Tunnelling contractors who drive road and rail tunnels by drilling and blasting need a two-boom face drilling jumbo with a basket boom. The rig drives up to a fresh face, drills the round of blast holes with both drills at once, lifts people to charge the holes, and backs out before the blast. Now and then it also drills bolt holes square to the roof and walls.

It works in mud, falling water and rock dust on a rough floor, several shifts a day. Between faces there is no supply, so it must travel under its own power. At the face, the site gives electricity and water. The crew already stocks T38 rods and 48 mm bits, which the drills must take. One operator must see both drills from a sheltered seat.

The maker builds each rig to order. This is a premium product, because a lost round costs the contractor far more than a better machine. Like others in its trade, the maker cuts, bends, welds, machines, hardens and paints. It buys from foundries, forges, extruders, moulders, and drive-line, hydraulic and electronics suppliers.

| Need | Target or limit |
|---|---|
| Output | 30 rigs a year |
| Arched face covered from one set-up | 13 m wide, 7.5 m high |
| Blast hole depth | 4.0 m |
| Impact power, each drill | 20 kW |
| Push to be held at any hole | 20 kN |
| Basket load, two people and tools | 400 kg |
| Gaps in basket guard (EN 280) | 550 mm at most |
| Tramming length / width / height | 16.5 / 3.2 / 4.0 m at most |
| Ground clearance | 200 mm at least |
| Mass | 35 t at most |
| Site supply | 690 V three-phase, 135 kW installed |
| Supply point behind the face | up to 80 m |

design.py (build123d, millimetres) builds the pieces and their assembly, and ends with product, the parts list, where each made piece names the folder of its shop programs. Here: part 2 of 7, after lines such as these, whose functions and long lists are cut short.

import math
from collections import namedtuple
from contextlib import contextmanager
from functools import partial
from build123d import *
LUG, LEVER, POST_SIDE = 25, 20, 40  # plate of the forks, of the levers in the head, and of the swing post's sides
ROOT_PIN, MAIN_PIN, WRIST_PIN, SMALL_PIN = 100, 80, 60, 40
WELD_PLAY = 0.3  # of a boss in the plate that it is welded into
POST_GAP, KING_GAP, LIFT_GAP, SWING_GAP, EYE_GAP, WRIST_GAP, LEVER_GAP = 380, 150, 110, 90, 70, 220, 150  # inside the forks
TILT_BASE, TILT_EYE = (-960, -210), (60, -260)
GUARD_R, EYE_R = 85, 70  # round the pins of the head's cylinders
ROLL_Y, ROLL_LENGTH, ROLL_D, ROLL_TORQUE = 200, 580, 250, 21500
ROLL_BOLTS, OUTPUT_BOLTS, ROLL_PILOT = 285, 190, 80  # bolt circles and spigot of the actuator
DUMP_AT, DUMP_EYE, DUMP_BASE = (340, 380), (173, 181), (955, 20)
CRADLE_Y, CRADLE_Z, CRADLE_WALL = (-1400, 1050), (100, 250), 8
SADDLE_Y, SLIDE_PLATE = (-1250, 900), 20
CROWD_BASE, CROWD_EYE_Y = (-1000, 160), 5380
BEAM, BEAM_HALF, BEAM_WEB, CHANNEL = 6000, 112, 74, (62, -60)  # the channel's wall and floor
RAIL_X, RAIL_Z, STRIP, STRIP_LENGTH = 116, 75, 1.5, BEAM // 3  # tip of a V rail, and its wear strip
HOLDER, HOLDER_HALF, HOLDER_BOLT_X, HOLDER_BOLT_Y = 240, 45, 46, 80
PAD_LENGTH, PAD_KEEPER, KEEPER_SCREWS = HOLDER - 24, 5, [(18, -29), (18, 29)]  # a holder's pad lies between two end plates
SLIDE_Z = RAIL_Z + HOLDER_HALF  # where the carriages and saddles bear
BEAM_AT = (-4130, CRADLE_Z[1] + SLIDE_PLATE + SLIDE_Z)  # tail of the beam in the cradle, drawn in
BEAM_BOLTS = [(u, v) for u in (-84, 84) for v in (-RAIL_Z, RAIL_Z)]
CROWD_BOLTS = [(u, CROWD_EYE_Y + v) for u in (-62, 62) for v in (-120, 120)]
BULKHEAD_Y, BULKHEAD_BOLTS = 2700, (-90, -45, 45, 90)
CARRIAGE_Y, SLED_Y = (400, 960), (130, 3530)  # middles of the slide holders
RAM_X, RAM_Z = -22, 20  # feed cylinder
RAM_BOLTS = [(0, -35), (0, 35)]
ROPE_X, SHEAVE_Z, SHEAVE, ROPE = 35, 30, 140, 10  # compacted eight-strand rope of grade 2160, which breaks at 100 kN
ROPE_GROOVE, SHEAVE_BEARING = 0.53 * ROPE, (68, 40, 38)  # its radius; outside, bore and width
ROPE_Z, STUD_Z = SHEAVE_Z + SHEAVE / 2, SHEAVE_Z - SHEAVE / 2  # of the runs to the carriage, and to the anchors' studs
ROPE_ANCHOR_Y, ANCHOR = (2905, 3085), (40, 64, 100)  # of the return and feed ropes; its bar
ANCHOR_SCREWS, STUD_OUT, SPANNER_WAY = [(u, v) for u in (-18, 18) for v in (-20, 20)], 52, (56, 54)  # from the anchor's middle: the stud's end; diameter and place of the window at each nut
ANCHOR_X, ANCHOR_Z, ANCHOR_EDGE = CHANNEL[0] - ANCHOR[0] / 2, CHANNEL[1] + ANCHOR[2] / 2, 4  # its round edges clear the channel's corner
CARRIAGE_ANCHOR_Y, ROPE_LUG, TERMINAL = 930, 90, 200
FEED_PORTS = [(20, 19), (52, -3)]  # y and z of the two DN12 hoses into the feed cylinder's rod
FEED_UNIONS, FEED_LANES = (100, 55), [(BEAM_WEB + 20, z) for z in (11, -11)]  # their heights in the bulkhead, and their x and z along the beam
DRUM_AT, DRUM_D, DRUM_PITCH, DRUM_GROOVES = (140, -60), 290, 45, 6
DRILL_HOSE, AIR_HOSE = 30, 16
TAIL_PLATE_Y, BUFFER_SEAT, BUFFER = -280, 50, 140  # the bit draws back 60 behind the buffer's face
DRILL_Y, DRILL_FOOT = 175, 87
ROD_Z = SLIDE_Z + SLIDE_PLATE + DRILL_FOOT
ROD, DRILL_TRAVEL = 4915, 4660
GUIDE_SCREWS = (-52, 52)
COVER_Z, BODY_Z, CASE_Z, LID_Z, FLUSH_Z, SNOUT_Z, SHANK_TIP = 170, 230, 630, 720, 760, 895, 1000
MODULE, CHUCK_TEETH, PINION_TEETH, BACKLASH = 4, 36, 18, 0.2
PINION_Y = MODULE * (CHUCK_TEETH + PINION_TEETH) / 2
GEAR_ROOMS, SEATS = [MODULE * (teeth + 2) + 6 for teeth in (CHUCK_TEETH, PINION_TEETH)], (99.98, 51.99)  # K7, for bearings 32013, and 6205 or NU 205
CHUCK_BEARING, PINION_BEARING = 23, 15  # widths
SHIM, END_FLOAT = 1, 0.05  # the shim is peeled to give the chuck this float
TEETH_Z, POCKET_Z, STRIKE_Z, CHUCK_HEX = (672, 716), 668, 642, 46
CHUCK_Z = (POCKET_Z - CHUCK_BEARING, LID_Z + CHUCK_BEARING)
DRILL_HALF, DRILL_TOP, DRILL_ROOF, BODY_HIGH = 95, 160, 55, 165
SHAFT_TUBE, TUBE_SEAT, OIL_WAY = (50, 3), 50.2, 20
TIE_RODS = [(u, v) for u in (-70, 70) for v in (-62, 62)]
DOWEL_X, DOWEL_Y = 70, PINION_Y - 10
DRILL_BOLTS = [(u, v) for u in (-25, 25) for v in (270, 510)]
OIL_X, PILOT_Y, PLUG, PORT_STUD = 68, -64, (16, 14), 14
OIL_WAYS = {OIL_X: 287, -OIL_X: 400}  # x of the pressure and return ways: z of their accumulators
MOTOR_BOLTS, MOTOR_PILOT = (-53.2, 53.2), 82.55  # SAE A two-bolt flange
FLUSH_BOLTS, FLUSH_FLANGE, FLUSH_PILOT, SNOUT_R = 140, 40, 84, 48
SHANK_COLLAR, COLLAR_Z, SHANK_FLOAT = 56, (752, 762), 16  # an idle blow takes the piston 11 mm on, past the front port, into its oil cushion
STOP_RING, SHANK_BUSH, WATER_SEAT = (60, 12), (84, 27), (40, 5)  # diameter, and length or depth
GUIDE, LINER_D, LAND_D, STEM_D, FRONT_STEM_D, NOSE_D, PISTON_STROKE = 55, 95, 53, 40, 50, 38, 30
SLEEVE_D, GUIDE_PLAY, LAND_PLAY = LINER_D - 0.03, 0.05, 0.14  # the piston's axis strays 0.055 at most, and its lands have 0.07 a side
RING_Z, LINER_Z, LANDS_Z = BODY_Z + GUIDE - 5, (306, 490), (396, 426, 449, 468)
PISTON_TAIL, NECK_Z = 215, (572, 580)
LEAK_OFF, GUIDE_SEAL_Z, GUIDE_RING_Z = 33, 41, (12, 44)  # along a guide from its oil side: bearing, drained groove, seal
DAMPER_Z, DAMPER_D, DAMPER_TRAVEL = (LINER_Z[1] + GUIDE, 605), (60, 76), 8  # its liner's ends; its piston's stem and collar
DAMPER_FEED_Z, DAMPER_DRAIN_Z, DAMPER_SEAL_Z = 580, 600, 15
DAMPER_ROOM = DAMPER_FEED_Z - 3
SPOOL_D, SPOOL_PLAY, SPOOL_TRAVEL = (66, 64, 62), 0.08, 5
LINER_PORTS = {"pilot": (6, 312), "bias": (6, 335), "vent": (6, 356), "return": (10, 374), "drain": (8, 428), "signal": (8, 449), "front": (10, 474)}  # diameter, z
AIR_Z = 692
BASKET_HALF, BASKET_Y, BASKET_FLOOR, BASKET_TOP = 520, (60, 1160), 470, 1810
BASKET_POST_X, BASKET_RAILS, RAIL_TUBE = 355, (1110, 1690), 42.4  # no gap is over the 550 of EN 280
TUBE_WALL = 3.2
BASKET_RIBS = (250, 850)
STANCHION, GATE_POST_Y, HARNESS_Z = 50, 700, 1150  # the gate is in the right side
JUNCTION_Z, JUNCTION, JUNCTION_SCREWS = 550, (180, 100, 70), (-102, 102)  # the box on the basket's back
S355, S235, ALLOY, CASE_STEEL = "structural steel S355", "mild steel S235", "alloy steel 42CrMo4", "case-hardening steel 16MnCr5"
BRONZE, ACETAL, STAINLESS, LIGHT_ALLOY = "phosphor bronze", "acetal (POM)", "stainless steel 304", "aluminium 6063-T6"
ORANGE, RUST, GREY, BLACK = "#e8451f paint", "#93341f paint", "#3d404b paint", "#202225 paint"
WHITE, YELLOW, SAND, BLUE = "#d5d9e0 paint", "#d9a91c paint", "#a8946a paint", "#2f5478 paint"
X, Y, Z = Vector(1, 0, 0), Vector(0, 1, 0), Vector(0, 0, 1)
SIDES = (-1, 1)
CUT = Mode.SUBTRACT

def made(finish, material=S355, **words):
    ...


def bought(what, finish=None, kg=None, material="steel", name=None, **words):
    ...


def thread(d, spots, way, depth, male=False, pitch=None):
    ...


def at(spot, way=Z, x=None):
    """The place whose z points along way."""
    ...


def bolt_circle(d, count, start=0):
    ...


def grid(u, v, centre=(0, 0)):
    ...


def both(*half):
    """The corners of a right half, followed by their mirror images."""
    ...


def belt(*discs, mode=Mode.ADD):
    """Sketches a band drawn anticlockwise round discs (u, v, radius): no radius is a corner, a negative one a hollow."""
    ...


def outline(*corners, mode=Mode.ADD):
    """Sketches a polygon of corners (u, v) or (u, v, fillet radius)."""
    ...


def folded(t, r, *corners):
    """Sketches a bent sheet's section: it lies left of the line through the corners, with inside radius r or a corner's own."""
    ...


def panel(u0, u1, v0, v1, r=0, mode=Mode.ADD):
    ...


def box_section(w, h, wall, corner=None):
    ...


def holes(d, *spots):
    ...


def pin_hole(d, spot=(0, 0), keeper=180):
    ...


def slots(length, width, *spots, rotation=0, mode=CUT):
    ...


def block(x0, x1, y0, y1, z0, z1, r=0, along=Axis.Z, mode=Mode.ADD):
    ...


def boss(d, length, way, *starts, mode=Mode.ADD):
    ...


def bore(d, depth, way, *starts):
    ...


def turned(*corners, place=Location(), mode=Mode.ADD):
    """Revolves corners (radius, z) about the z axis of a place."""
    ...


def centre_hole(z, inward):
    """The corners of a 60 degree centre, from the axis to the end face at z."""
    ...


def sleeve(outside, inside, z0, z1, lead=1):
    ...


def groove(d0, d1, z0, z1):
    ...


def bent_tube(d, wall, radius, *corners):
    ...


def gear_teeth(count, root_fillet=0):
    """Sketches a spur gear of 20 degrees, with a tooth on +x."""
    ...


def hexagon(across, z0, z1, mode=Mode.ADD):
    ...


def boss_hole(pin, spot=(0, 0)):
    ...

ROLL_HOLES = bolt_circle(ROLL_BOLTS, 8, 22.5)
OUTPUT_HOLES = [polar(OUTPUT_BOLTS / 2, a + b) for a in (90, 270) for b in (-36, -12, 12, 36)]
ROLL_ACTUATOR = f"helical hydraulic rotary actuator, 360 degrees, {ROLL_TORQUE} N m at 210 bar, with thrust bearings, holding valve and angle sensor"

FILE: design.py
@bought(ROLL_ACTUATOR, ORANGE, 135)
def make_roll_housing():
    r, rim, end = ROLL_D / 2, ROLL_BOLTS / 2 + 22, ROLL_LENGTH - 41
    with BuildPart() as part:
        turned((0, -8), (ROLL_PILOT / 2 - 1, -8), (ROLL_PILOT / 2, -7), (ROLL_PILOT / 2, 0), (rim, 0), (rim, 30), (r, 30, 2), (r, end - 90), (r + 6, end - 80),
               (r + 6, end), (70.05, end), (70.05, 100), (90, 100), (90, 59), (0, 59))
        block(-40, 40, -r - 30, 10 - r, 180, 320, 6, Axis.Y)
        bore(22, 30, Z, *((u, v, 0) for u, v in ROLL_HOLES))
    return part.part


@bought(ROLL_ACTUATOR, ORANGE, 85, threads=thread(20, [(u, v, ROLL_LENGTH) for u, v in OUTPUT_HOLES], -Z, 34))
def make_roll_shaft():
    end = ROLL_LENGTH
    with BuildPart() as part:
        turned((0, 59.1), (89.9, 59.1), (89.9, 99.9), (70, 99.9), (70, end - 40), (ROLL_D / 2 - 5, end - 40), (ROLL_D / 2 - 5, end), (ROLL_PILOT / 2, end),
               (ROLL_PILOT / 2, end + 7), (ROLL_PILOT / 2 - 1, end + 8), (0, end + 8))
        bore(20, 34, -Z, *((u, v, end) for u, v in OUTPUT_HOLES))
    return part.part


@made(ORANGE)
def make_holder_face():
    with BuildPart() as part:
        with BuildSketch():
            panel(-108, 108, -135, 190, 30)
            holes(22, *OUTPUT_HOLES)
            holes(ROLL_PILOT + 0.5, (0, 0))
        extrude(amount=LUG)
    return part.part


@made(ORANGE)
def make_holder_side():
    with BuildPart() as part:
        with BuildSketch(Plane.YZ):
            belt((LUG, 180), (LUG, -110), (60, -110), (185, 45, -40), (*DUMP_EYE, 85), (*DUMP_AT, 80))  # hollow where the cylinder's collar draws in
            boss_hole(WRIST_PIN, DUMP_AT)
            pin_hole(WRIST_PIN, DUMP_EYE)
        extrude(amount=LEVER / 2, both=True)
    return part.part


# ======== Cradle, about the feed tilt pivot

SENSOR_AT, SENSOR_SCREWS = (-740, 190), (-38, 38)


@made(ORANGE)
def make_cradle():
    half = WRIST_GAP / 2
    with BuildPart() as part:
        with BuildSketch(Plane.XZ.offset(-CRADLE_Y[1])):
            folded(CRADLE_WALL, 18, (-half, CRADLE_Z[1]), (-half, CRADLE_Z[0]), (half, CRADLE_Z[0]), (half, CRADLE_Z[1]))
        extrude(amount=CRADLE_Y[1] - CRADLE_Y[0])
        bore(SMALL_PIN + 2, WRIST_GAP, X, (-half, *CROWD_BASE))
        bore(6, WRIST_GAP, X, *((-half, SENSOR_AT[0] + u, SENSOR_AT[1]) for u in SENSOR_SCREWS))
    return part.part


@made(ORANGE)
def make_cradle_side():
    with BuildPart() as part:
        with BuildSketch(Plane.YZ):
            belt((0, 0, 80), (*DUMP_BASE, EYE_R), (DUMP_BASE[0] + 70, 190, 25), (-600, 190, 25))
            pin_hole(WRIST_PIN)
            pin_hole(WRIST_PIN, DUMP_BASE)
            slots(620, 100, (DUMP_BASE[0] / 2 + 10, 45))
        extrude(amount=LUG / 2, both=True)
    return part.part


@made(ORANGE)
def make_pin_doubler():
    with BuildPart() as part:
        with BuildSketch(Plane.YZ):
            Circle(55)
            pin_hole(SMALL_PIN)
        extrude(amount=LUG / 2, both=True)
    return part.part


SLIDE_HALF = RAIL_X + HOLDER_BOLT_X + 26


def holder_holes(*middles):
    holes(17.5, *(spot for y in middles for spot in grid(RAIL_X + HOLDER_BOLT_X, HOLDER_BOLT_Y, (0, y))))


@made(ORANGE)
def make_saddle():
    with BuildPart() as part:
        with BuildSketch():
            RectangleRounded(2 * SLIDE_HALF, HOLDER + 20, 15)
            holder_holes(0)
        extrude(amount=SLIDE_PLATE)
    return part.part


@bought("two-axis inclination sensor, CANopen, 24 V, IP69", "black plastic", 0.25, "aluminium")
def make_inclinometer():
    with BuildPart() as part:
        block(-48, 48, -25, 25, 0, 6, 8)
        block(-27, 27, -25, 25, 6, 32, 5)
        bore(6.6, 6, Z, *((u, 0, 0) for u in SENSOR_SCREWS))
    return part.part


# ======== Feed, from the tail of its beam; a rail's pieces lie about the tip of its V

ROOT2 = math.sqrt(2)
STRIP_LEG, STRIP_LIP = 44, 9
SLIDE_PAD_V = (STRIP + 0.15) * ROOT2


def flank(along, out):
    """A point by the upper flank of a V rail, from its tip."""
    return (out - along) / ROOT2, (out + along) / ROOT2


def mirrored(*upper):
    return [*((u, -v) for u, v in reversed(upper) if v), *upper]


@made("aluminium", LIGHT_ALLOY)
def make_feed_beam():
    vee = mirrored(flank(3, 0), flank(STRIP_LEG - 4, 0), flank(STRIP_LEG - 1.6, -2.4), flank(STRIP_LEG - 1.6, -STRIP_LIP - 0.5),
                   flank(STRIP_LEG + 2, -STRIP_LIP - 0.5), flank(STRIP_LEG + 2, 0))
    shoulder = RAIL_X + RAIL_Z - BEAM_HALF
    waist = RAIL_Z - RAIL_X + BEAM_WEB
    with BuildPart() as part:
        with BuildSketch(Plane.XZ):
            outline(*both((shoulder, -BEAM_HALF), *((RAIL_X + u, v - RAIL_Z) for u, v in vee), (BEAM_WEB, -waist), (BEAM_WEB, waist),
                          *((RAIL_X + u, v + RAIL_Z) for u, v in vee), (shoulder, BEAM_HALF), (CHANNEL[0], BEAM_HALF, 4), (*CHANNEL, 3)))
            panel(-48, 48, 10 - BEAM_HALF, CHANNEL[1] - 10, 10, CUT)
        extrude(amount=-BEAM)
        bore(16, 45, Y, *((u, 0, v) for u, v in BEAM_BOLTS))
        bore(16, 45, -Y, *((u, BEAM, v) for u, v in BEAM_BOLTS))
        bore(12, 32, Z, *((u, v, -BEAM_HALF) for u, v in CROWD_BOLTS))
        bore(8, 2 * BEAM_WEB, X, *((-BEAM_WEB, BULKHEAD_Y + v, 0) for v in BULKHEAD_BOLTS))
        bore(13.5, 20, -X, *((BEAM_WEB, y + u, v) for y in ROPE_ANCHOR_Y for u, v in ANCHOR_SCREWS))
        bore(SPANNER_WAY[0], 20, -X, *((BEAM_WEB, y + s * SPANNER_WAY[1], 0) for y in ROPE_ANCHOR_Y for s in SIDES))  # to the ropes' tensioning nuts
        bore(25, 2 * BEAM_WEB, X, *((-BEAM_WEB, y, z) for y, z in FEED_PORTS))
    return part.part


@made("stainless steel", STAINLESS)
def make_rail_strip():  # three to a rail; its lips hook into the beam's grooves
    with BuildPart() as part:
        with BuildSketch(Plane.XZ):
            folded(STRIP, 2, *mirrored((STRIP * ROOT2, 0), flank(STRIP_LEG, STRIP), flank(STRIP_LEG, -STRIP_LIP)))
        extrude(amount=-STRIP_LENGTH)
    return part.part


def pad_back(swell=0):
    return [(10, 7 + swell), (27 + swell, 13 + swell)]


@made("aluminium", LIGHT_ALLOY)
def make_slide_holder():
    with BuildPart() as part:
        with BuildSketch(Plane.XZ):
            outline(*mirrored(*reversed(pad_back()), (-18, 35), (-18, HOLDER_HALF), (HOLDER_BOLT_X + 18, HOLDER_HALF), (HOLDER_BOLT_X + 22, HOLDER_HALF - 4)))
        extrude(amount=PAD_LENGTH / 2, both=True)
        for s in SIDES:
            bore(16, 40, -Z, (HOLDER_BOLT_X, s * HOLDER_BOLT_Y, HOLDER_HALF))
            bore(8, 20, -Y * s, *((u, s * PAD_LENGTH / 2, v) for u, v in KEEPER_SCREWS))
    return part.part


@made("black plastic", "TPU")
def make_slide_pad():  # its dovetail is pressed into the holder
    with BuildPart() as part:
        with BuildSketch(Plane.XZ):
            outline(*mirrored((SLIDE_PAD_V, 0), (SLIDE_PAD_V - 20, 20), (-11, 28), *pad_back(0.04)))
        extrude(amount=PAD_LENGTH / 2, both=True)
    return part.part


@made("zinc steel")
def make_pad_keeper():  # takes the pad's drag along the rail
    with BuildPart() as part:
        with BuildSketch(Plane.XZ):
            outline(*mirrored((5, 0), (-16, 21), (-16, HOLDER_HALF - 2), (34, HOLDER_HALF - 2)))
            holes(9, *KEEPER_SCREWS)
        extrude(amount=PAD_KEEPER / 2, both=True)
    return part.part


@made(ORANGE)
def make_crowd_foot():
    with BuildPart() as part:
        with BuildSketch():
            panel(-82, 82, CROWD_EYE_Y - 145, CROWD_EYE_Y + 145, 15)
            holes(13.5, *CROWD_BOLTS)
        extrude(amount=-12)
    return part.part


CROWD_EYE = (CROWD_EYE_Y, CROWD_BASE[1] - BEAM_AT[1])


@made(ORANGE)
def make_crowd_lug():
    with BuildPart() as part:
        with BuildSketch(Plane.YZ):
            belt((CROWD_EYE_Y + 85, -BEAM_HALF - 12), (CROWD_EYE_Y - 85, -BEAM_HALF - 12), (*CROWD_EYE, 55))
        extrude(amount=LUG / 2, both=True)
    return part.part


@made(ORANGE)
def make_rod_seat():
    with BuildPart() as part:
        with BuildSketch():
            Rectangle(EYE_GAP, 84)
            holes(22, (0, 0))
        extrude(amount=LUG)
    return part.part


@made(ORANGE)
def make_feed_end_plate():
    with BuildPart() as part:
        with BuildSketch(Plane.XZ):
            RectangleRounded(2 * RAIL_X + 4, 2 * BEAM_HALF, 25)
            holes(17.5, *BEAM_BOLTS)
            holes(22, (RAM_X, RAM_Z))
        extrude(amount=SLIDE_PLATE)
    return part.part


@made(ORANGE)
def make_tail_stay():
    with BuildPart() as part:
        with BuildSketch(Plane.YZ):
            panel(TAIL_PLATE_Y + 22, -SLIDE_PLATE, -100, 100)
            holes(110, (TAIL_PLATE_Y / 2, 0))
        extrude(amount=4, both=True)
    return part.part


@made(ORANGE)
def make_feed_tail_plate():
    with BuildPart() as part:
        with BuildSketch(Plane.XZ):
            outline(*both((90, -150, 20), (150, -90, 20), (150, 90, 20), (90, 150, 20)))
            holes(42, *BEAM_BOLTS, (RAM_X, RAM_Z))
        extrude(amount=-10)
    return part.part


@made(ORANGE)
def make_tail_rib():
    with BuildPart() as part:
        with BuildSketch(Plane.XZ):
            Rectangle(12, 270)
        extrude(amount=-12)
    return part.part


def guide_seat():
    holes(80.5, (0, ROD_Z))
    holes(10, *((u, ROD_Z) for u in GUIDE_SCREWS))


@made(ORANGE)
def make_nose_plate():
    with BuildPart() as part:
        with BuildSketch(Plane.XZ):
            belt(*both((RAIL_X - 23, 25 - BEAM_HALF, 25), (RAIL_X - 23, BEAM_HALF, 25), (0, ROD_Z, 78)))
            holes(17.5, *BEAM_BOLTS)
            guide_seat()
        extrude(amount=-SLIDE_PLATE)
    return part.part


@made(ORANGE)
def make_buffer_seat():
    with BuildPart() as part:
        boss(150, BUFFER_SEAT, Z, (0, 0, 0))
        bore(20, 30, -Z, (0, 0, BUFFER_SEAT))
    return part.part


@bought("rubber buffer 150 x 140 with M20 stud", "black rubber", 3.2, "rubber NR", threads=thread(20, [(0, 0, 0)], -Z, 20, True))
def make_rock_buffer():
    with BuildPart() as part:
        turned((0, -20), (10, -20), (10, 0), (75, 0), (75, 20), (62, BUFFER, 15), (0, BUFFER))
    return part.part


@made("bronze", BRONZE)
def make_rod_guide():
    with BuildPart() as part:
        turned((24, -30), (39, -30), (40, -29), (40, 0), (66, 0), (66, 10), (23, 10), (20, 7), (20, -26))
        bore(11, 10, Z, *((u, 0, 0) for u in GUIDE_SCREWS))
    return part.part


@made(ORANGE)
def make_centraliser_sled():
    with BuildPart() as part:
        with BuildSketch():
            RectangleRounded(2 * SLIDE_HALF, HOLDER, 15)
            holder_holes(0)
            holes(17.5, *RAM_BOLTS)
        extrude(amount=SLIDE_PLATE)
    return part.part


@made(ORANGE)
def make_centraliser():
    with BuildPart() as part:
        with BuildSketch(Plane.XZ):
            belt(*both((110, SLIDE_Z + SLIDE_PLATE), (0, ROD_Z, 72)))
            guide_seat()
        extrude(amount=-SLIDE_PLATE)
    return part.part


@made(BLACK)
def make_drum_sled():
    with BuildPart() as part:
        with BuildSketch():
            front, back = SLED_Y[0] + HOLDER / 2, SLED_Y[0] - HOLDER / 2
            belt((SLIDE_HALF - 15, front - 15, 15), (15 - SLIDE_HALF, front - 15, 15), (15 - SLIDE_HALF, back + 15, 15), (*DRUM_AT, SLIDE_HALF - DRUM_AT[0]))
            holder_holes(SLED_Y[0])
            holes(17.5, *((u, SLED_Y[0] + v) for u, v in RAM_BOLTS))
            holes(30 + WELD_PLAY, DRUM_AT)
        extrude(amount=SLIDE_PLATE)
    return part.part


DRUM_HIGH = DRUM_GROOVES * DRUM_PITCH + 10
DRUM_LEVELS = [15 + DRUM_PITCH * (k + 0.5) for k in range(DRUM_GROOVES)]
DRUM_CLIP = DRUM_HIGH + 11.2  # leaves the drum 1.2 mm to grow when warm


@made(BLACK)
def make_drum_axle():
    top = DRUM_CLIP + 9
    with BuildPart() as part:
        turned((0, -18), (14, -18), (15, -17), (15, 0), (32, 0), (32, 10), (20, 10), (20, DRUM_CLIP - 0.05), (18.75, DRUM_CLIP - 0.05), (18.75, DRUM_CLIP + 1.8),
               (20, DRUM_CLIP + 1.8), (20, top - 1), (19, top), *reversed(centre_hole(top, -1)))
    return part.part


@made("black plastic", ACETAL)
def make_hose_drum():
    rim = DRUM_D / 2
    with BuildPart() as part:
        sleeve(DRUM_D, 40.3, 10, 10 + DRUM_HIGH)
        for z in DRUM_LEVELS:
            turned((rim, z - 17), (rim, z + 17), (rim - 16, z + 17), (rim - 16, z - 17), mode=CUT)
    return part.part


HOSE_RUN = DRUM_D / 2 + 1  # from the drum's axis to the middle of a hose
BULKHEAD_X = DRUM_AT[0] + HOSE_RUN


@made(ORANGE)
def make_bulkhead_foot():
    with BuildPart() as part:
        with BuildSketch(Plane.YZ):
            RectangleRounded(220, 44, 6)
            holes(9, *((v, 0) for v in BULKHEAD_BOLTS))
        extrude(amount=4, both=True)
    return part.part


@made(ORANGE)
def make_hose_bulkhead():
    top = SLIDE_Z + SLIDE_PLATE + DRUM_HIGH + 25
    with BuildPart() as part:
        with BuildSketch(Plane.XZ):
            outline((BEAM_WEB + 8, -20), (BULKHEAD_X + 45, -20, 60), (BULKHEAD_X + 45, top, 20), (BULKHEAD_X - 45, top, 20), (BULKHEAD_X - 45, 20, 30), (BEAM_WEB + 8, 20))
            holes(DRILL_HOSE + 3, *((BULKHEAD_X, z) for z in FEED_UNIONS), *((BULKHEAD_X, SLIDE_Z + SLIDE_PLATE + z) for z in DRUM_LEVELS))  # for bulkhead unions
        extrude(amount=7.5, both=True)
    return part.part


@made(ORANGE)
def make_carriage():
    with BuildPart() as part:
        with BuildSketch():
            panel(-SLIDE_HALF, SLIDE_HALF, CARRIAGE_Y[0] - HOLDER / 2, CARRIAGE_Y[1] + HOLDER / 2, 15)
            holder_holes(*CARRIAGE_Y)
            holes(17.5, *((u, DRILL_Y + v) for u, v in DRILL_BOLTS))
        extrude(amount=SLIDE_PLATE)
    return part.part


@made(ORANGE)
def make_rope_lug():  # both ropes end here
    with BuildPart() as part:
        with BuildSketch(Plane.YZ):
            panel(-ROPE_LUG / 2, ROPE_LUG / 2, ROPE_Z - 22, SLIDE_Z)
        extrude(amount=20, both=True)
        for s in SIDES:
            bore(16, 32, -Y * s, (0, s * ROPE_LUG / 2, ROPE_Z))
    return part.part


@made("zinc steel")
def make_rope_anchor():  # stands on the channel's floor, and holds the stud in line with the rope
    with BuildPart() as part:
        with Locations((0, 0, ANCHOR_Z)):
            Box(*ANCHOR)
        fillet(part.edges().filter_by(Axis.Y), ANCHOR_EDGE)
        bore(17.5, ANCHOR[1], Y, (ROPE_X - ANCHOR_X, -ANCHOR[1] / 2, STUD_Z))
        bore(12, ANCHOR[0], X, *((-ANCHOR[0] / 2, u, v) for u, v in ANCHOR_SCREWS))
    return part.part


@made("zinc steel")
def make_anchor_plate():  # spreads the screws' preload over the beam's web
    with BuildPart() as part:
        with BuildSketch(Plane.YZ):
            RectangleRounded(62, 65, 6)
            holes(13, *ANCHOR_SCREWS)
        extrude(amount=6)
    return part.part


@bought("swaged stud terminal M16 for 10 mm wire rope", "zinc steel", 0.35, threads=thread(16, [(0, 0, 0)], Z, 120, True))
def make_rope_terminal():
    with BuildPart() as part:
        turned((0, 0), (8, 0), (8, 120), (10, 122), (10, TERMINAL), (0, TERMINAL))
    return part.part


def make_ring(outside, inside, wide, race=0):
    with BuildPart() as part:
        sleeve(outside, inside, 0, wide, 0.3)
        if race > outside:  # the row of rollers
            sleeve(race, inside + 2, wide / 2 - 4, wide / 2 + 4)
        elif race:
            bore(race + 0.1, 8.1, Z, (0, 0, wide / 2 - 4.05))
    return part.part


SHEAVE_ROLLERS = "sealed full-complement roller bearing SL04 5008, 40 x 68 x 38, 79 kN dynamic, 116 kN static"
bought(SHEAVE_ROLLERS, "steel", 0.3, name="Sheave bearing inner")(partial(make_ring, 50, *SHEAVE_BEARING[1:], 58))
bought(SHEAVE_ROLLERS, "steel", 0.26, name="Sheave bearing outer")(partial(make_ring, SHEAVE_BEARING[0], 50.1, SHEAVE_BEARING[2], 58))
SHEAVE_RIM, SHEAVE_HALF = SHEAVE / 2 + 6, SHEAVE_BEARING[2] / 2


@made("zinc steel", ALLOY)
def make_sheave():
    seat, half, floor = SHEAVE_BEARING[0] / 2 - 0.02, SHEAVE_HALF, (SHEAVE - ROPE) / 2
    with BuildPart() as part:
        turned((seat + 1, 2 - half), (46, 2 - half), (52, -11), (SHEAVE_RIM - 1, -11), (SHEAVE_RIM, -10), (SHEAVE_RIM, 10), (SHEAVE_RIM - 1, 11), (52, 11), (46, half + 3),
               (seat - 3, half + 3), (seat - 3, half), (seat, half), (seat, 3 - half))
        with BuildSketch(Plane.XZ):
            slots(4 * ROPE, 2 * ROPE_GROOVE, (floor + 2 * ROPE, 0), mode=Mode.ADD)
        revolve(axis=Axis.Z, mode=CUT)
    return part.part


FEED_RAM = "hydraulic cylinder 63/45 x 2330, 175 bar, fed through its rod, with two sheave trunnions, counterbalance valve and stroke sensor"


@bought(FEED_RAM, BLACK, 46, threads=thread(16, [(u, y + v, SLIDE_Z) for u, v in RAM_BOLTS for y in SLED_Y], -Z, 36))
def make_feed_cylinder_barrel():
    tail, nose, half, seat = SLED_Y[0] - 60, SLED_Y[1] + 60, SHEAVE_HALF, SHEAVE_BEARING[1] / 2 - 0.01
    with BuildPart() as part:
        boss(73, nose - tail, Y, (RAM_X, tail, RAM_Z))
        for y in SLED_Y:
            block(-59, ROPE_X - half - 1, y - 60, y + 60, -22, SLIDE_Z, 5)
            turned((0, -half - 2), (24, -half - 2), (24, -half), (seat, -half), (seat, half), (18.75, half), (18.75, half + 1.85), (seat, half + 1.85), (seat, half + 5),
                   (seat - 1, half + 6), (0, half + 6), place=at((ROPE_X, y, SHEAVE_Z), X))
            bore(16, 36, -Z, *((u, y + v, SLIDE_Z) for u, v in RAM_BOLTS))
        bore(45.1, 100, Y, (RAM_X, tail, RAM_Z))
        bore(63, DRILL_TRAVEL / 2 + 70, Y, (RAM_X, tail + 100, RAM_Z))
    return part.part


@bought(FEED_RAM, "chrome", 24, threads=thread(20, [(RAM_X, 0, RAM_Z)], Y, 40))
def make_feed_cylinder_rod():
    piston = SLED_Y[0] + 45 + DRILL_TRAVEL / 2
    with BuildPart() as part:
        boss(45, piston, Y, (RAM_X, 0, RAM_Z))
        boss(62.9, 60, Y, (RAM_X, piston, RAM_Z))
        bore(20, 40, Y, (RAM_X, 0, RAM_Z))
    return part.part


# ======== Rock drill: z along the rod, y up

def drill_block(z0, z1):
    with BuildSketch(Plane.XY.offset(z0)) as section:
        outline(*both((DRILL_HALF, -DRILL_FOOT), (DRILL_HALF, DRILL_TOP - DRILL_ROOF), (DRILL_HALF - DRILL_ROOF, DRILL_TOP)))
    extrude(section.sketch, z1 - z0)


def tie_holes(d, z0, z1):
    bore(d, z1 - z0, Z, *((u, v, z0) for u, v in TIE_RODS))


def bearing_seats(z, way, shim=0):
    for y, seat, deep in zip((0, PINION_Y), SEATS, (CHUCK_BEARING + shim, PINION_BEARING)):
        bore(seat, deep, way, (0, y, z))
        bore(round(seat) - 10, round(deep) + 2, way, (0, y, z))


@made(BLACK, ALLOY)
def make_drill_cover():
    with BuildPart() as part:
        drill_block(COVER_Z, BODY_Z)
        tie_holes(17.5, COVER_Z, BODY_Z)
        bore(LINER_D, 5, -Z, (0, 0, BODY_Z))
        bore(44, BODY_Z - PISTON_TAIL + PISTON_STROKE, -Z, (0, 0, BODY_Z))
        bore(44, BODY_Z - COVER_Z, Z, (0, PINION_Y, COVER_Z))
        bore(TUBE_SEAT, 5, -Z, (0, PINION_Y, BODY_Z))
        bore(MOTOR_PILOT, 7, Z, (0, PINION_Y, COVER_Z))
        bore(12, 28, Z, *((u, PINION_Y, COVER_Z) for u in MOTOR_BOLTS))
        bore(16, BODY_Z - COVER_Z, Z, (0, 0, COVER_Z))  # for the breather behind the piston
        for x in OIL_WAYS:
            bore(OIL_WAY, BODY_Z - COVER_Z, Z, (x, 0, COVER_Z))
            bore(24, PORT_STUD + 5, Z, (x, 0, COVER_Z))
            bore(26, 1.5, -Z, (x, 0, BODY_Z))
    return part.part


@bought("breather filter M16x1.5, sintered bronze, 40 micron", "bronze", 0.04, "bronze", threads=thread(16, [(0, 0, 0)], -Z, 10, True, 1.5))
def make_drill_breather():
    with BuildPart() as part:
        turned((0, -10), (8, -10), (8, 0), (9.5, 0), (8, 22), (0, 22))
        hexagon(22, 0, 6)
        bore(10, 29, Z, (0, 0, -10))
    return part.part


def body_drillings():
    """Diameter, mouth, direction and depth of each oil way, and whether a plug shuts its mouth."""
    z, across = {name: z for name, (_, z) in LINER_PORTS.items()}, DRILL_HALF - LINER_D / 2 + 3
    ways = [(OIL_WAY, (x, 0, BODY_Z), Z, z["front"] + 10 - BODY_Z, False) for x in OIL_WAYS]
    ways += [(PLUG[0], (0, PILOT_Y, end), way, (CASE_Z - BODY_Z) / 2, True) for end, way in ((BODY_Z, Z), (CASE_Z, -Z))]
    ways += [(OIL_WAY + 2, (s * DRILL_HALF, 0, OIL_WAYS[s * OIL_X]), -X * s, across, False) for s in SIDES]
    ways += [(PLUG[0], (DRILL_HALF, 0, z["front"]), -X, across, True)]
    ways += [(PLUG[0], (x, 0, CASE_Z), -Z, CASE_Z - z["front"] - 5, True) for x in OIL_WAYS]
    fed = [((DRILL_HALF, 0, level), -X) for level in (z["bias"], DAMPER_FEED_Z)]
    drained = [((-DRILL_HALF, 0, level), X) for level in (RING_Z - LEAK_OFF, LINER_Z[1] + LEAK_OFF, DAMPER_DRAIN_Z)]
    for mouth, way in [*fed, *drained, *(((0, -DRILL_FOOT, z[name]), Y) for name in ("pilot", "signal"))]:
        ways += [(PLUG[0], mouth, way, PLUG[1], True), (10, mouth, way, across, False)]
    return ways


@made(BLACK, ALLOY)
def make_drill_body():
    with BuildPart() as part:
        block(-DRILL_HALF, DRILL_HALF, -DRILL_FOOT, BODY_HIGH - DRILL_FOOT, BODY_Z, CASE_Z)
        bore(LINER_D, CASE_Z - BODY_Z, Z, (0, 0, BODY_Z))
        chamfer(part.edges().filter_by(GeomType.CIRCLE), 1)
        tie_holes(17.5, BODY_Z, CASE_Z)
        for d, mouth, way, depth, _ in reversed(body_drillings()):
            turned((0, 0), (d / 2, 0), (d / 2, depth), (0, depth + 0.3 * d), place=at(mouth, way), mode=CUT)
        for s in SIDES:
            bore(24, PORT_STUD + 3, -X * s, (s * DRILL_HALF, 0, OIL_WAYS[s * OIL_X]))
        bore(16, 32, Y, *((u, -DRILL_FOOT, v) for u, v in DRILL_BOLTS))
    return part.part


@bought("expander sealing plug 16 x 14, 280 bar", "stainless steel", 0.015)
def make_oil_way_plug():
    with BuildPart() as part:
        boss(PLUG[0] + 0.04, PLUG[1], Z, (0, 0, 0))
        bore(11, 3, Z, (0, 0, 0))
    return part.part


@made(BLACK)
def make_shaft_tube():
    with BuildPart() as part:
        with BuildSketch(Plane.XY.offset((BODY_Z + CASE_Z) / 2)):
            Circle(SHAFT_TUBE[0] / 2)
            holes(SHAFT_TUBE[0] - 2 * SHAFT_TUBE[1], (0, 0))
        extrude(amount=(CASE_Z - BODY_Z) / 2 + 4.9, both=True)
    return part.part


@made(BLACK, ALLOY)
def make_gear_case():
    with BuildPart() as part:
        drill_block(CASE_Z, LID_Z)
        tie_holes(17.5, CASE_Z, LID_Z)
        bore(LINER_D, 5, Z, (0, 0, CASE_Z))
        bore(24, 30, -X, (DRILL_HALF, 0, AIR_Z))  # oil mist for gears, bearings and shank
        bore(TUBE_SEAT, 5, Z, (0, PINION_Y, CASE_Z))
        for y, room, through in zip((0, PINION_Y), GEAR_ROOMS, (FRONT_STEM_D + 4, 34)):
            bore(room, LID_Z - POCKET_Z, Z, (0, y, POCKET_Z))
            bore(through, POCKET_Z - CASE_Z, Z, (0, y, CASE_Z))
        bearing_seats(POCKET_Z, -Z)
        bore(10, 14, -Z, *((s * DOWEL_X, DOWEL_Y, LID_Z) for s in SIDES))
    return part.part


FLUSH_HOLES = bolt_circle(FLUSH_BOLTS, 4, 45)


@made(BLACK, ALLOY, threads=thread(16, [(u, v, LID_Z) for u, v in TIE_RODS], Z, FLUSH_Z - LID_Z))
def make_gear_cover():
    with BuildPart() as part:
        drill_block(LID_Z, FLUSH_Z)
        tie_holes(16, LID_Z, FLUSH_Z)
        bearing_seats(LID_Z, Z, SHIM + END_FLOAT)
        bore(SHANK_COLLAR + 2, FLUSH_Z - LID_Z, Z, (0, 0, LID_Z))
        bore(FLUSH_PILOT, 5, -Z, (0, 0, FLUSH_Z))
        bore(16, 32, -Z, *((u, v, FLUSH_Z) for u, v in FLUSH_HOLES))
        bore(10, 14, Z, *((s * DOWEL_X, DOWEL_Y, LID_Z) for s in SIDES))
    return part.part


STOP_Z, BUSH_Z = COLLAR_Z[1] + SHANK_FLOAT, SNOUT_Z - SHANK_BUSH[1]
WATER_Z, WATER_PORT_Y, MIST_Y = FLUSH_Z + 68, SNOUT_R - WATER_SEAT[1], -36
FLUSH_SEALS = (WATER_Z - 32, WATER_Z + 24)


@made("stainless steel", STAINLESS)
def make_flushing_head():
    r, pilot, ring, bush, rim = STEM_D / 2 + 0.5, FLUSH_PILOT / 2 - 0.05, STOP_RING[0] / 2, SHANK_BUSH[0] / 2, FLUSH_BOLTS / 2 + 16
    with BuildPart() as part:
        turned((ring + 1, FLUSH_Z - 4), (pilot - 1, FLUSH_Z - 4), (pilot, FLUSH_Z - 3), (pilot, FLUSH_Z), (rim, FLUSH_Z), (rim, FLUSH_Z + FLUSH_FLANGE), (SNOUT_R, FLUSH_Z + FLUSH_FLANGE),
               (SNOUT_R, SNOUT_Z - 2), (SNOUT_R - 2, SNOUT_Z), (bush + 1, SNOUT_Z), (bush, SNOUT_Z - 1), (bush, BUSH_Z), (bush - 2, BUSH_Z), (bush - 2, BUSH_Z - 3), (r, BUSH_Z - 3),
               (r, STOP_Z + STOP_RING[1]), (ring, STOP_Z + STOP_RING[1]), (ring, FLUSH_Z - 3))
        for z in FLUSH_SEALS:
            groove(0, STEM_D + 10, z, z + 8)
        groove(0, STEM_D + 10, WATER_Z - 19, WATER_Z + 19)  # feeds the shank's cross hole at every angle, over all its float
        bore(17.5, FLUSH_FLANGE, Z, *((u, v, FLUSH_Z) for u, v in FLUSH_HOLES))
        bore(*WATER_SEAT, -Y, (0, SNOUT_R, WATER_Z))  # spot face for the adapter's seal
        bore(24, SNOUT_R, -Y, (0, SNOUT_R, WATER_Z))
        bore(6, SNOUT_Z - FLUSH_Z, Z, (0, MIST_Y, FLUSH_Z - 4))  # the oil mist goes on to the shank bush, and out through it
    return part.part


@made("steel", CASE_STEEL)
def make_stop_ring():  # takes the shank's collar when the rod is drawn back
    with BuildPart() as part:
        sleeve(STOP_RING[0] + 0.04, STEM_D + 1, 0, STOP_RING[1])
    return part.part


@made("bronze", BRONZE)
def make_shank_bush():
    with BuildPart() as part:
        sleeve(SHANK_BUSH[0] + 0.08, STEM_D + 0.15, 0, SHANK_BUSH[1])
    return part.part


def ring_groove(z):
    groove(LINER_D - 5.6, LINER_D, z - 2.5, z + 2.5)


def port_row(d, z, count, start=0):
    for u, v in bolt_circle(LINER_D, count, start):
        bore(d, LINER_D / 2 - 20, -Vector(u, v).normalized(), (u, v, z))


def piston_guide(stem):
    """The oil that leaks along the bearing wets it and goes to the return way, so that the seal has no working pressure."""
    with BuildPart() as part:
        sleeve(SLEEVE_D, stem + GUIDE_PLAY, 0, GUIDE)
        groove(0, stem + 6, LEAK_OFF - 3, LEAK_OFF + 3)
        groove(LINER_D - 6, LINER_D, LEAK_OFF - 5, LEAK_OFF + 5)
        port_row(5, LEAK_OFF, 4, 45)
        groove(0, stem + 10, GUIDE_SEAL_Z, GUIDE_SEAL_Z + 8)
        for z in GUIDE_RING_Z:
            ring_groove(z)
    return part.part


@made("bronze", BRONZE)
def make_rear_piston_guide():
    return piston_guide(STEM_D)


@made("bronze", BRONZE)
def make_front_piston_guide():
    return piston_guide(FRONT_STEM_D)


# The piston's narrow front face always has pressure, and draws it back. After 15 mm its front land bares the signal port: the pilot way then
# pushes the distributor forward against its bias, which shuts the return and lets the valve ring's pressure onto the wide rear face. 4 mm before
# the blow, the piston's waist joins signal to drain, and the distributor goes back. 180 bar at the piston gives 340 J at 70 Hz from 110 l/min.

@made("steel", CASE_STEEL)
def make_valve_ring():
    with BuildPart() as part:
        sleeve(SLEEVE_D, SPOOL_D[2], RING_Z, LINER_Z[0], 0.5)
        groove(0, SPOOL_D[2] + 10, RING_Z + 3, RING_Z + 15)
        groove(LINER_D - 13, LINER_D, RING_Z, RING_Z + 17)
        port_row(10, RING_Z + 9, 6)
    return part.part


@made("steel", CASE_STEEL)
def make_liner():
    z = {name: z for name, (_, z) in LINER_PORTS.items()}
    with BuildPart() as part:
        sleeve(SLEEVE_D, LAND_D, *LINER_Z)
        for d, end in zip(SPOOL_D, (z["bias"] + 5, z["vent"] + 4, z["return"] + 9)):
            groove(0, d, LINER_Z[0], end)
        groove(0, SPOOL_D[2] + 10, z["return"] - 6, z["return"] + 6)
        for first, last, half in (("pilot", "pilot", 6), ("bias", "bias", 6), ("vent", "drain", 5), ("signal", "signal", 6), ("front", "front", 8)):
            groove(LINER_D - 10, LINER_D, z[first] - half, z[last] + half)
        for d, level in LINER_PORTS.values():
            port_row(d, level, 4, 45)
    return part.part


@made("steel", CASE_STEEL)
def make_distributor():
    (collar, step, end), inside = ((d - SPOOL_PLAY) / 2 for d in SPOOL_D), LAND_D / 2 + 1.5
    with BuildPart() as part:
        turned((inside, 0), (end, 0), (end, 34), (collar, 34), (collar, 48), (step, 48), (step, 70), (end, 70), (end, 98), (inside, 98))
    return part.part


@made("steel", CASE_STEEL)
def make_percussion_piston():
    stem, land, waist, front, nose = STEM_D / 2, (LAND_D - LAND_PLAY) / 2, LAND_D / 2 - 3, FRONT_STEM_D / 2, NOSE_D / 2
    with BuildPart() as part:
        steps = [(r, z) for z, pair in zip(LANDS_Z, ((stem, land), (land, waist), (waist, land), (land, front))) for r in pair]
        turned(*centre_hole(PISTON_TAIL, 1), (stem - 1.5, PISTON_TAIL), (stem, PISTON_TAIL + 4), *steps, (front, NECK_Z[0]), (nose, NECK_Z[1]), (nose, STRIKE_Z - 1),
               (nose - 1, STRIKE_Z), (0, STRIKE_Z))
    return part.part

# The recoil damper: the pressure way and its accumulator hold the damper piston forward with 31 kN, more than the feed's 25. Its nose bears on the
# shank round the striking face, so that the feed force and the rock's echo go into the oil, and none of it into the chuck's bearings.

@made("bronze", BRONZE)
def make_damper_liner():
    (back, front), (stem, collar) = DAMPER_Z, DAMPER_D
    with BuildPart() as part:
        sleeve(SLEEVE_D, stem + GUIDE_PLAY, back, front)
        groove(0, stem + 10, back + DAMPER_SEAL_Z, back + DAMPER_SEAL_Z + 8)
        groove(0, collar + GUIDE_PLAY, DAMPER_ROOM, front)
        groove(0, collar + 3, DAMPER_DRAIN_Z - 3, front)
        ring_groove(back + DAMPER_SEAL_Z)
        groove(LINER_D - 6, LINER_D, DAMPER_FEED_Z - 5, DAMPER_FEED_Z + 5)
        groove(LINER_D - 6, LINER_D, DAMPER_DRAIN_Z - 5, front)
        for z in (DAMPER_FEED_Z, DAMPER_DRAIN_Z):
            port_row(5, z, 4, 45)
    return part.part


@made("bronze", BRONZE)
def make_damper_guide():
    with BuildPart() as part:
        sleeve(SLEEVE_D, FRONT_STEM_D + 2 * GUIDE_PLAY, 0, CASE_Z + 5 - DAMPER_Z[1])
        groove(0, FRONT_STEM_D + 10, DAMPER_SEAL_Z, DAMPER_SEAL_Z + 8)
        ring_groove(DAMPER_SEAL_Z)
    return part.part


@made("steel", CASE_STEEL)
def make_damper_piston():
    (stem, collar), nose, clear = (d / 2 for d in DAMPER_D), FRONT_STEM_D / 2, SHANK_FLOAT + 2
    tail, face = DAMPER_Z[0] + DAMPER_TRAVEL + 1, DAMPER_ROOM + DAMPER_TRAVEL
    with BuildPart() as part:
        turned((nose + 0.5, tail), (stem - 1, tail), (stem, tail + 3), (stem, face), (collar, face), (collar, DAMPER_Z[1]), (nose, DAMPER_Z[1]), (nose, STRIKE_Z - 2),
               (nose - 0.5, STRIKE_Z), (NOSE_D / 2 + 0.5, STRIKE_Z), (NOSE_D / 2 + 0.5, NECK_Z[1] + clear), (nose + 0.5, NECK_Z[0] + clear))
    return part.part


@made("steel", CASE_STEEL)
def make_chuck_gear():
    with BuildPart() as part:
        with BuildSketch(Plane.XY.offset(TEETH_Z[0])):
            gear_teeth(CHUCK_TEETH)
        extrude(amount=TEETH_Z[1] - TEETH_Z[0])
        sleeve(65.02, 20, *CHUCK_Z)
        boss(74, LID_Z - POCKET_Z, Z, (0, 0, POCKET_Z))
        hexagon(CHUCK_HEX, *CHUCK_Z, CUT)
    return part.part


KEY_Z, KEYWAY = COVER_Z + 9, (50, 8, 4)  # length, width, depth


def keyway(z):
    with BuildSketch(Plane.YZ.offset(12 - KEYWAY[2])) as slot:
        with Locations((0, z)):
            SlotOverall(*KEYWAY[:2], rotation=90)
    extrude(slot.sketch, 5, mode=CUT)


@made("steel", CASE_STEEL)
def make_pinion_shaft():
    tail, nose = KEY_Z - KEYWAY[0] / 2 - 4, LID_Z + PINION_BEARING
    with BuildPart() as part:
        with BuildSketch(Plane.XY.offset(TEETH_Z[0])):
            gear_teeth(PINION_TEETH, 2)
        extrude(amount=TEETH_Z[1] - TEETH_Z[0])
        turned(*centre_hole(tail, 1), (11, tail), (12, tail + 1), (12, POCKET_Z - 18), (12.505, POCKET_Z - 16), (12.505, POCKET_Z), (16, POCKET_Z), (16, LID_Z), (12.505, LID_Z),
               (12.505, nose - 1), (11.5, nose), (0, nose))
        keyway(KEY_Z)
    return part.part


@bought("parallel key DIN 6885 A 8 x 7 x 50", "steel", 0.021)
def make_parallel_key():
    with BuildPart() as part:
        with BuildSketch(Plane.YZ.offset(8)):
            SlotOverall(*KEYWAY[:2], rotation=90)
        extrude(amount=7)
    return part.part


bought("BEARING 6205", name="Pinion bearing inner")(partial(make_ring, 33.6, 25, PINION_BEARING))
bought("BEARING 6205", name="Pinion bearing outer")(partial(make_ring, 52, 33.7, PINION_BEARING))
FREE_BEARING = "cylindrical roller bearing NU 205, 25 x 52 x 15"  # its inner ring slides in the rollers, so the pinion takes no preload
bought(FREE_BEARING, "steel", 0.035, name="Free bearing inner")(partial(make_ring, 31.5, 25, PINION_BEARING))
bought(FREE_BEARING, "steel", 0.1, name="Free bearing outer")(partial(make_ring, 52, 31.6, PINION_BEARING))
bought("taper roller bearing 32013, 65 x 100 x 23", "steel", 0.38, name="Chuck bearing inner")(partial(make_ring, 77, 65, CHUCK_BEARING, 88))
bought("taper roller bearing 32013, 65 x 100 x 23", "steel", 0.24, name="Chuck bearing outer")(partial(make_ring, 100, 77.1, CHUCK_BEARING, 88))


@bought("laminated shim ring 90 x 100 x 1, peels by 0.05", "steel", 0.011)
def make_chuck_shim():
    with BuildPart() as part:
        boss(99.8, SHIM, Z, (0, 0, 0))
        bore(90, SHIM, Z, (0, 0, 0))
    return part.part


ORBITAL_MOTOR = "orbital hydraulic motor 125 cm3, 175 bar, 315 N m, SAE A flange, keyed hollow shaft 24"


@bought(ORBITAL_MOTOR, BLACK, 8.5)
def make_orbital_motor():
    with BuildPart() as part:
        with BuildSketch():
            belt((MOTOR_BOLTS[1], 0, 14), (0, 0, 47), (MOTOR_BOLTS[0], 0, 14), (0, 0, 47))
            holes(13.5, *((u, 0) for u in MOTOR_BOLTS))
        extrude(amount=-16)
        turned((0, -COVER_Z), (39, -COVER_Z, 6), (39, 0), (MOTOR_PILOT / 2 - 0.03, 0), (MOTOR_PILOT / 2 - 0.03, 5), (MOTOR_PILOT / 2 - 1, 6), (0, 6))
        block(-34, 34, -46, 52, 10 - COVER_Z, -90, 8)
        bore(40.1, 60, -Z, (0, 0, 6))
        bore(60.1, 30.2, -Z, (0, 0, -39.9))
    return part.part


@bought(ORBITAL_MOTOR, "steel", 1.5)
def make_orbital_rotor():
    with BuildPart() as part:
        turned((0, -70), (30, -70), (30, -40), (20, -40), (20, 38), (13, 38), (12.02, 37), (12.02, -22), (0, -22))
        block(0, 15.3, -4.02, 4.02, -22, 38, mode=CUT)
    return part.part


def make_rod_seal(d):
    r = d / 2
    with BuildPart() as part:
        turned(*((r + u, z) for u, z in ((0.2, 0), (4.8, 0), (5.3, 6), (5.3, 7), (3.6, 7), (2.5, 3), (1.4, 7), (-0.3, 7), (-0.3, 6))))  # each lip presses by 0.3
    return part.part


def make_o_ring(inside, cord):
    with BuildPart() as part:
        Torus((inside + cord) / 2, cord / 2)
    return part.part


for size, mass in ((STEM_D, 0.00475), (FRONT_STEM_D, 0.0058), (DAMPER_D[0], 0.0069)):
    bought(f"hydraulic rod seal {size} x {size + 10} x 7, polyurethane u-cup, 400 bar", "blue", mass, "TPU", f"Rod seal {size}")(partial(make_rod_seal, size))
bought("ORING 88.5x3.5", name="Guide O-ring")(partial(make_o_ring, 88.5, 3.5))  # NBR, squeezed 20%
bought("ORING 22x2", name="Oil way O-ring")(partial(make_o_ring, 22, 2))  # NBR, squeezed 25%
PORT_THREAD = thread(24, [(0, 0, 0)], -Z, PORT_STUD, True, 1.5)


@bought("diaphragm accumulator 0.3 l, nitrogen, 250 bar, M24x1.5 stud with captive seal", BLACK, 5.5, threads=PORT_THREAD)
def make_accumulator():
    with BuildPart() as part:
        turned((8, -PORT_STUD), (12, -PORT_STUD), (12, 0), (50, 0), (70, 12), (70, 45), (45, 66, 20), (10, 66), (10, 76), (0, 76), (0, 20), (8, 20))
    return part.part


@bought("straight hose adapter M24x1.5 with captive seal, DN19", "zinc steel", 0.15, threads=PORT_THREAD)
def make_hose_adapter():
    with BuildPart() as part:
        boss(24, PORT_STUD + 34, Z, (0, 0, -PORT_STUD))
        hexagon(32, 0, 14)
        bore(16, PORT_STUD + 34, Z, (0, 0, -PORT_STUD))
    return part.part


@bought("ROD M16x600")
def make_tie_rod():
    with BuildPart() as part:
        boss(16, 600, -Z, (0, 0, 0))
    return part.part


@bought("ISO2338 10x24")
def make_dowel():
    with BuildPart() as part:
        turned((0, 0), (4, 0), (5, 1), (5, 23), (4, 24), (0, 24))
    return part.part


@bought("shank adapter T38, carburised", "blackened steel", 3.9, threads=thread(38, [(0, 0, SHANK_TIP)], -Z, 90, True))
def make_shank():
    inlet = WATER_Z - (SHANK_FLOAT - DAMPER_TRAVEL) / 2
    with BuildPart() as part:
        turned((0, STRIKE_Z), (STEM_D / 2, STRIKE_Z), (STEM_D / 2, SHANK_TIP - 100), (19, SHANK_TIP - 96), (19, SHANK_TIP), (7, SHANK_TIP), (7, inlet - 10), (0, inlet - 10))
        hexagon(CHUCK_HEX - 0.2, STRIKE_Z, COLLAR_Z[0])
        boss(SHANK_COLLAR, COLLAR_Z[1] - COLLAR_Z[0], Z, (0, 0, COLLAR_Z[0]))
        bore(12, STEM_D, Y, (0, -STEM_D / 2, inlet))
    return part.part


@bought("coupling sleeve T38", "blackened steel", 1.8, threads=thread(38, [(0, 0, -90)], Z, 180))
def make_coupling():
    with BuildPart() as part:
        sleeve(55, 38, -90, 90, 2)
    return part.part


@bought("drifter rod T38 - round 39 - R32, 4915 mm", "blackened steel", 40, threads=thread(38, [(0, 0, 0)], Z, 90, True) + thread(32, [(0, 0, ROD)], -Z, 40, True))
def make_drill_rod():
    with BuildPart() as part:
        turned((7, 0), (19, 0), (19, 95), (19.5, 100), (19.5, ROD - 60), (16, ROD - 45), (16, ROD), (7, ROD))
    return part.part


@bought("button bit 48 mm, R32", "steel", 0.8, threads=thread(32, [(0, 0, -40)], Z, 40))
def make_drill_bit():
    with BuildPart() as part:
        turned((16, -40), (21, -40), (21, 20), (24, 46), (19, 55), (4, 55), (4, 0), (16, 0))
        boss(8, 6, Z, *((u, v, 54) for u, v in bolt_circle(27, 6)))
    return part.part


# ======== Basket, about its levelling pivot

@made(ORANGE)
def make_basket_bracket():
    with BuildPart() as part:
        with BuildSketch(Plane.YZ):
            belt((0, 0, 80), (*TILT_EYE, EYE_R), (520, 60, -200), (BASKET_RIBS[1] + 150, BASKET_FLOOR - 80), (BASKET_RIBS[1] + 150, BASKET_FLOOR), (BASKET_Y[0] + 30, BASKET_FLOOR))
            boss_hole(WRIST_PIN)
            pin_hole(WRIST_PIN, TILT_EYE)
        extrude(amount=LEVER / 2, both=True)
    return part.part


@made(ORANGE)
def make_basket_rib():
    root = LEVER_GAP / 2 + LEVER
    with BuildPart() as part:
        with BuildSketch(Plane.XZ):
            outline((root, BASKET_FLOOR), (root, BASKET_FLOOR - 200), (300, BASKET_FLOOR - 200, 40), (BASKET_HALF - 20, BASKET_FLOOR - 30), (BASKET_HALF - 20, BASKET_FLOOR))
            holes(70, (200, BASKET_FLOOR - 100))
        extrude(amount=5, both=True)
    return part.part


BASKET_DECK = BASKET_FLOOR + 6


@made(ORANGE)
def make_basket_floor():
    with BuildPart() as part:
        with BuildSketch():
            panel(-BASKET_HALF - 8, BASKET_HALF + 8, BASKET_Y[0] - 8, BASKET_Y[1] + 8, 20)
            holes(30, *grid(300, 120, (0, 550)))  # drains
        extrude(amount=BASKET_DECK - BASKET_FLOOR)
    return part.part


@made(ORANGE, S235)
def make_toe_board():
    with BuildPart() as part:
        with BuildSketch():
            folded(4, 6, (BASKET_POST_X + 40, BASKET_Y[0] + 20), (BASKET_HALF, BASKET_Y[0] + 20), (BASKET_HALF, BASKET_Y[1]), (0, BASKET_Y[1]))
        extrude(amount=85, both=True)
    return part.part


@made(ORANGE)
def make_basket_post():
    with BuildPart() as part:
        with BuildSketch():
            box_section(80, 80, 4)
        extrude(amount=BASKET_TOP - BASKET_DECK - 10)
    return part.part


@made(ORANGE)
def make_basket_cap():
    with BuildPart() as part:
        with BuildSketch():
            RectangleRounded(2 * BASKET_POST_X + 96, 96, 12)
            holes(12, (-BASKET_POST_X, 0), (BASKET_POST_X, 0))  # vents
        extrude(amount=-10)
    return part.part


BASKET_SPLIT = 1180
CONTROL_SCREWS = (-130, 130)


@made(ORANGE, S235)
def make_basket_back():
    with BuildPart() as part:
        with BuildSketch(Plane.XZ):
            panel(40 - BASKET_POST_X, BASKET_POST_X - 40, BASKET_DECK, BASKET_SPLIT)
            holes(6.6, *((u, JUNCTION_Z) for u in JUNCTION_SCREWS))
        extrude(amount=-4)
    return part.part


@made(SAND, S235)
def make_basket_shield():
    with BuildPart() as part:
        with BuildSketch(Plane.XZ):
            panel(40 - BASKET_POST_X, BASKET_POST_X - 40, BASKET_SPLIT, BASKET_TOP - 10)
            holes(6, *((u, BASKET_SPLIT + 300) for u in CONTROL_SCREWS))
        extrude(amount=-6)
    return part.part


RAIL_HALF, RAIL_FRONT, RAIL_BACK, RAIL_BEND = BASKET_HALF - 32, BASKET_Y[1] - 32, BASKET_Y[0] + 55, 110
BASKET_RAIL, SHORT_RAIL = ([(RAIL_HALF, y + STANCHION / 2, 0), (RAIL_HALF, RAIL_FRONT, 0), (STANCHION / 2, RAIL_FRONT, 0)] for y in (RAIL_BACK, GATE_POST_Y))
GATE_HINGE, GATE_LEAF = 20, 14  # from the hinge's axis to the stanchion, and to the gate
GATE_AT = (RAIL_HALF - STANCHION / 2, GATE_POST_Y - STANCHION / 2 - GATE_HINGE, 0)
GATE_WIDE = GATE_AT[1] - RAIL_BACK - STANCHION / 2 - 50  # to the middle of its upright
GATE = [(STANCHION - RAIL_TUBE / 2, -y, BASKET_RAILS[k]) for y, k in ((GATE_LEAF, 0), (GATE_WIDE, 0), (GATE_WIDE, 1), (GATE_LEAF, 1))]


@made(ORANGE, S235)
def make_basket_rail():
    with BuildPart() as part:
        bent_tube(RAIL_TUBE, TUBE_WALL, RAIL_BEND, *BASKET_RAIL)
    return part.part


@made(ORANGE, S235)
def make_short_basket_rail():
    with BuildPart() as part:
        bent_tube(RAIL_TUBE, TUBE_WALL, RAIL_BEND, *SHORT_RAIL)
    return part.part


@made(ORANGE, S235)
def make_basket_gate():  # opens inward only
    with BuildPart() as part:
        bent_tube(RAIL_TUBE, TUBE_WALL, RAIL_BEND, *GATE)
    return part.part


@made(ORANGE)
def make_gate_stop():
    with BuildPart() as part:
        with BuildSketch(Plane.YZ):
            panel(-18, 100, -60, 60, 10)
        extrude(amount=10)
    return part.part


@made(YELLOW)
def make_harness_eye():  # one for each man
    with BuildPart() as part:
        with BuildSketch(Plane.XZ):
            belt((0, -45), (0, 45), (-45, 0, 28))
            holes(30, (-45, 0))
        extrude(amount=5, both=True)
    return part.part


SPRING_HINGE = "weld-on self-closing gate hinge 24 x 100, spring inside, with a stop at 90 degrees"


@bought(SPRING_HINGE, ORANGE, 0.6)
def make_gate_hinge_fork():
    with BuildPart() as part:
        boss(12, 100, Z, (0, 0, -50))
        for s in SIDES:
            boss(24, 25, Z * s, (0, 0, s * 25))
            block(-8, 8, 0, GATE_HINGE, s * 25, s * 50)
        block(-16, 42, GATE_LEAF, GATE_HINGE, -50, 50)
    return part.part


@bought(SPRING_HINGE, ORANGE, 0.3)
def make_gate_hinge_leaf():
    with BuildPart() as part:
        boss(24, 49.8, Z, (0, 0, -24.9))
        block(-GATE_LEAF, STANCHION + 4, -GATE_LEAF, -7, -24.9, 24.9)
        bore(12.06, 50, Z, (0, 0, -25))
    return part.part


@bought("junction box 180 x 100 x 70 with terminals and glands, 24 V, IP67", WHITE, 1, "aluminium")
def make_junction_box():
    x, y, deep = JUNCTION[0] / 2, JUNCTION[1] / 2, JUNCTION[2]
    with BuildPart() as part:
        block(-x - 22, x + 22, -20, 20, 0, 6, 6)
        block(2 - x, x - 2, 2 - y, y - 2, 0, deep - 12, 8)
        block(-x, x, -y, y, deep - 12, deep, 10)
        bore(6.6, 6, Z, *((u, 0, 0) for u in JUNCTION_SCREWS))
    return part.part


@made(ORANGE)
def make_basket_stanchion():
    with BuildPart() as part:
        with BuildSketch():
            box_section(STANCHION, STANCHION, 3)
        extrude(amount=BASKET_RAILS[1] + 30 - BASKET_DECK)
    return part.part


STEP_BAR, STEP_BEND = (10, 80), 30
BASKET_STEP = [(150, 0, BASKET_FLOOR), (150, 0, -220), (260, 0, -220), (400, 0, 170), (400, 0, BASKET_FLOOR)]
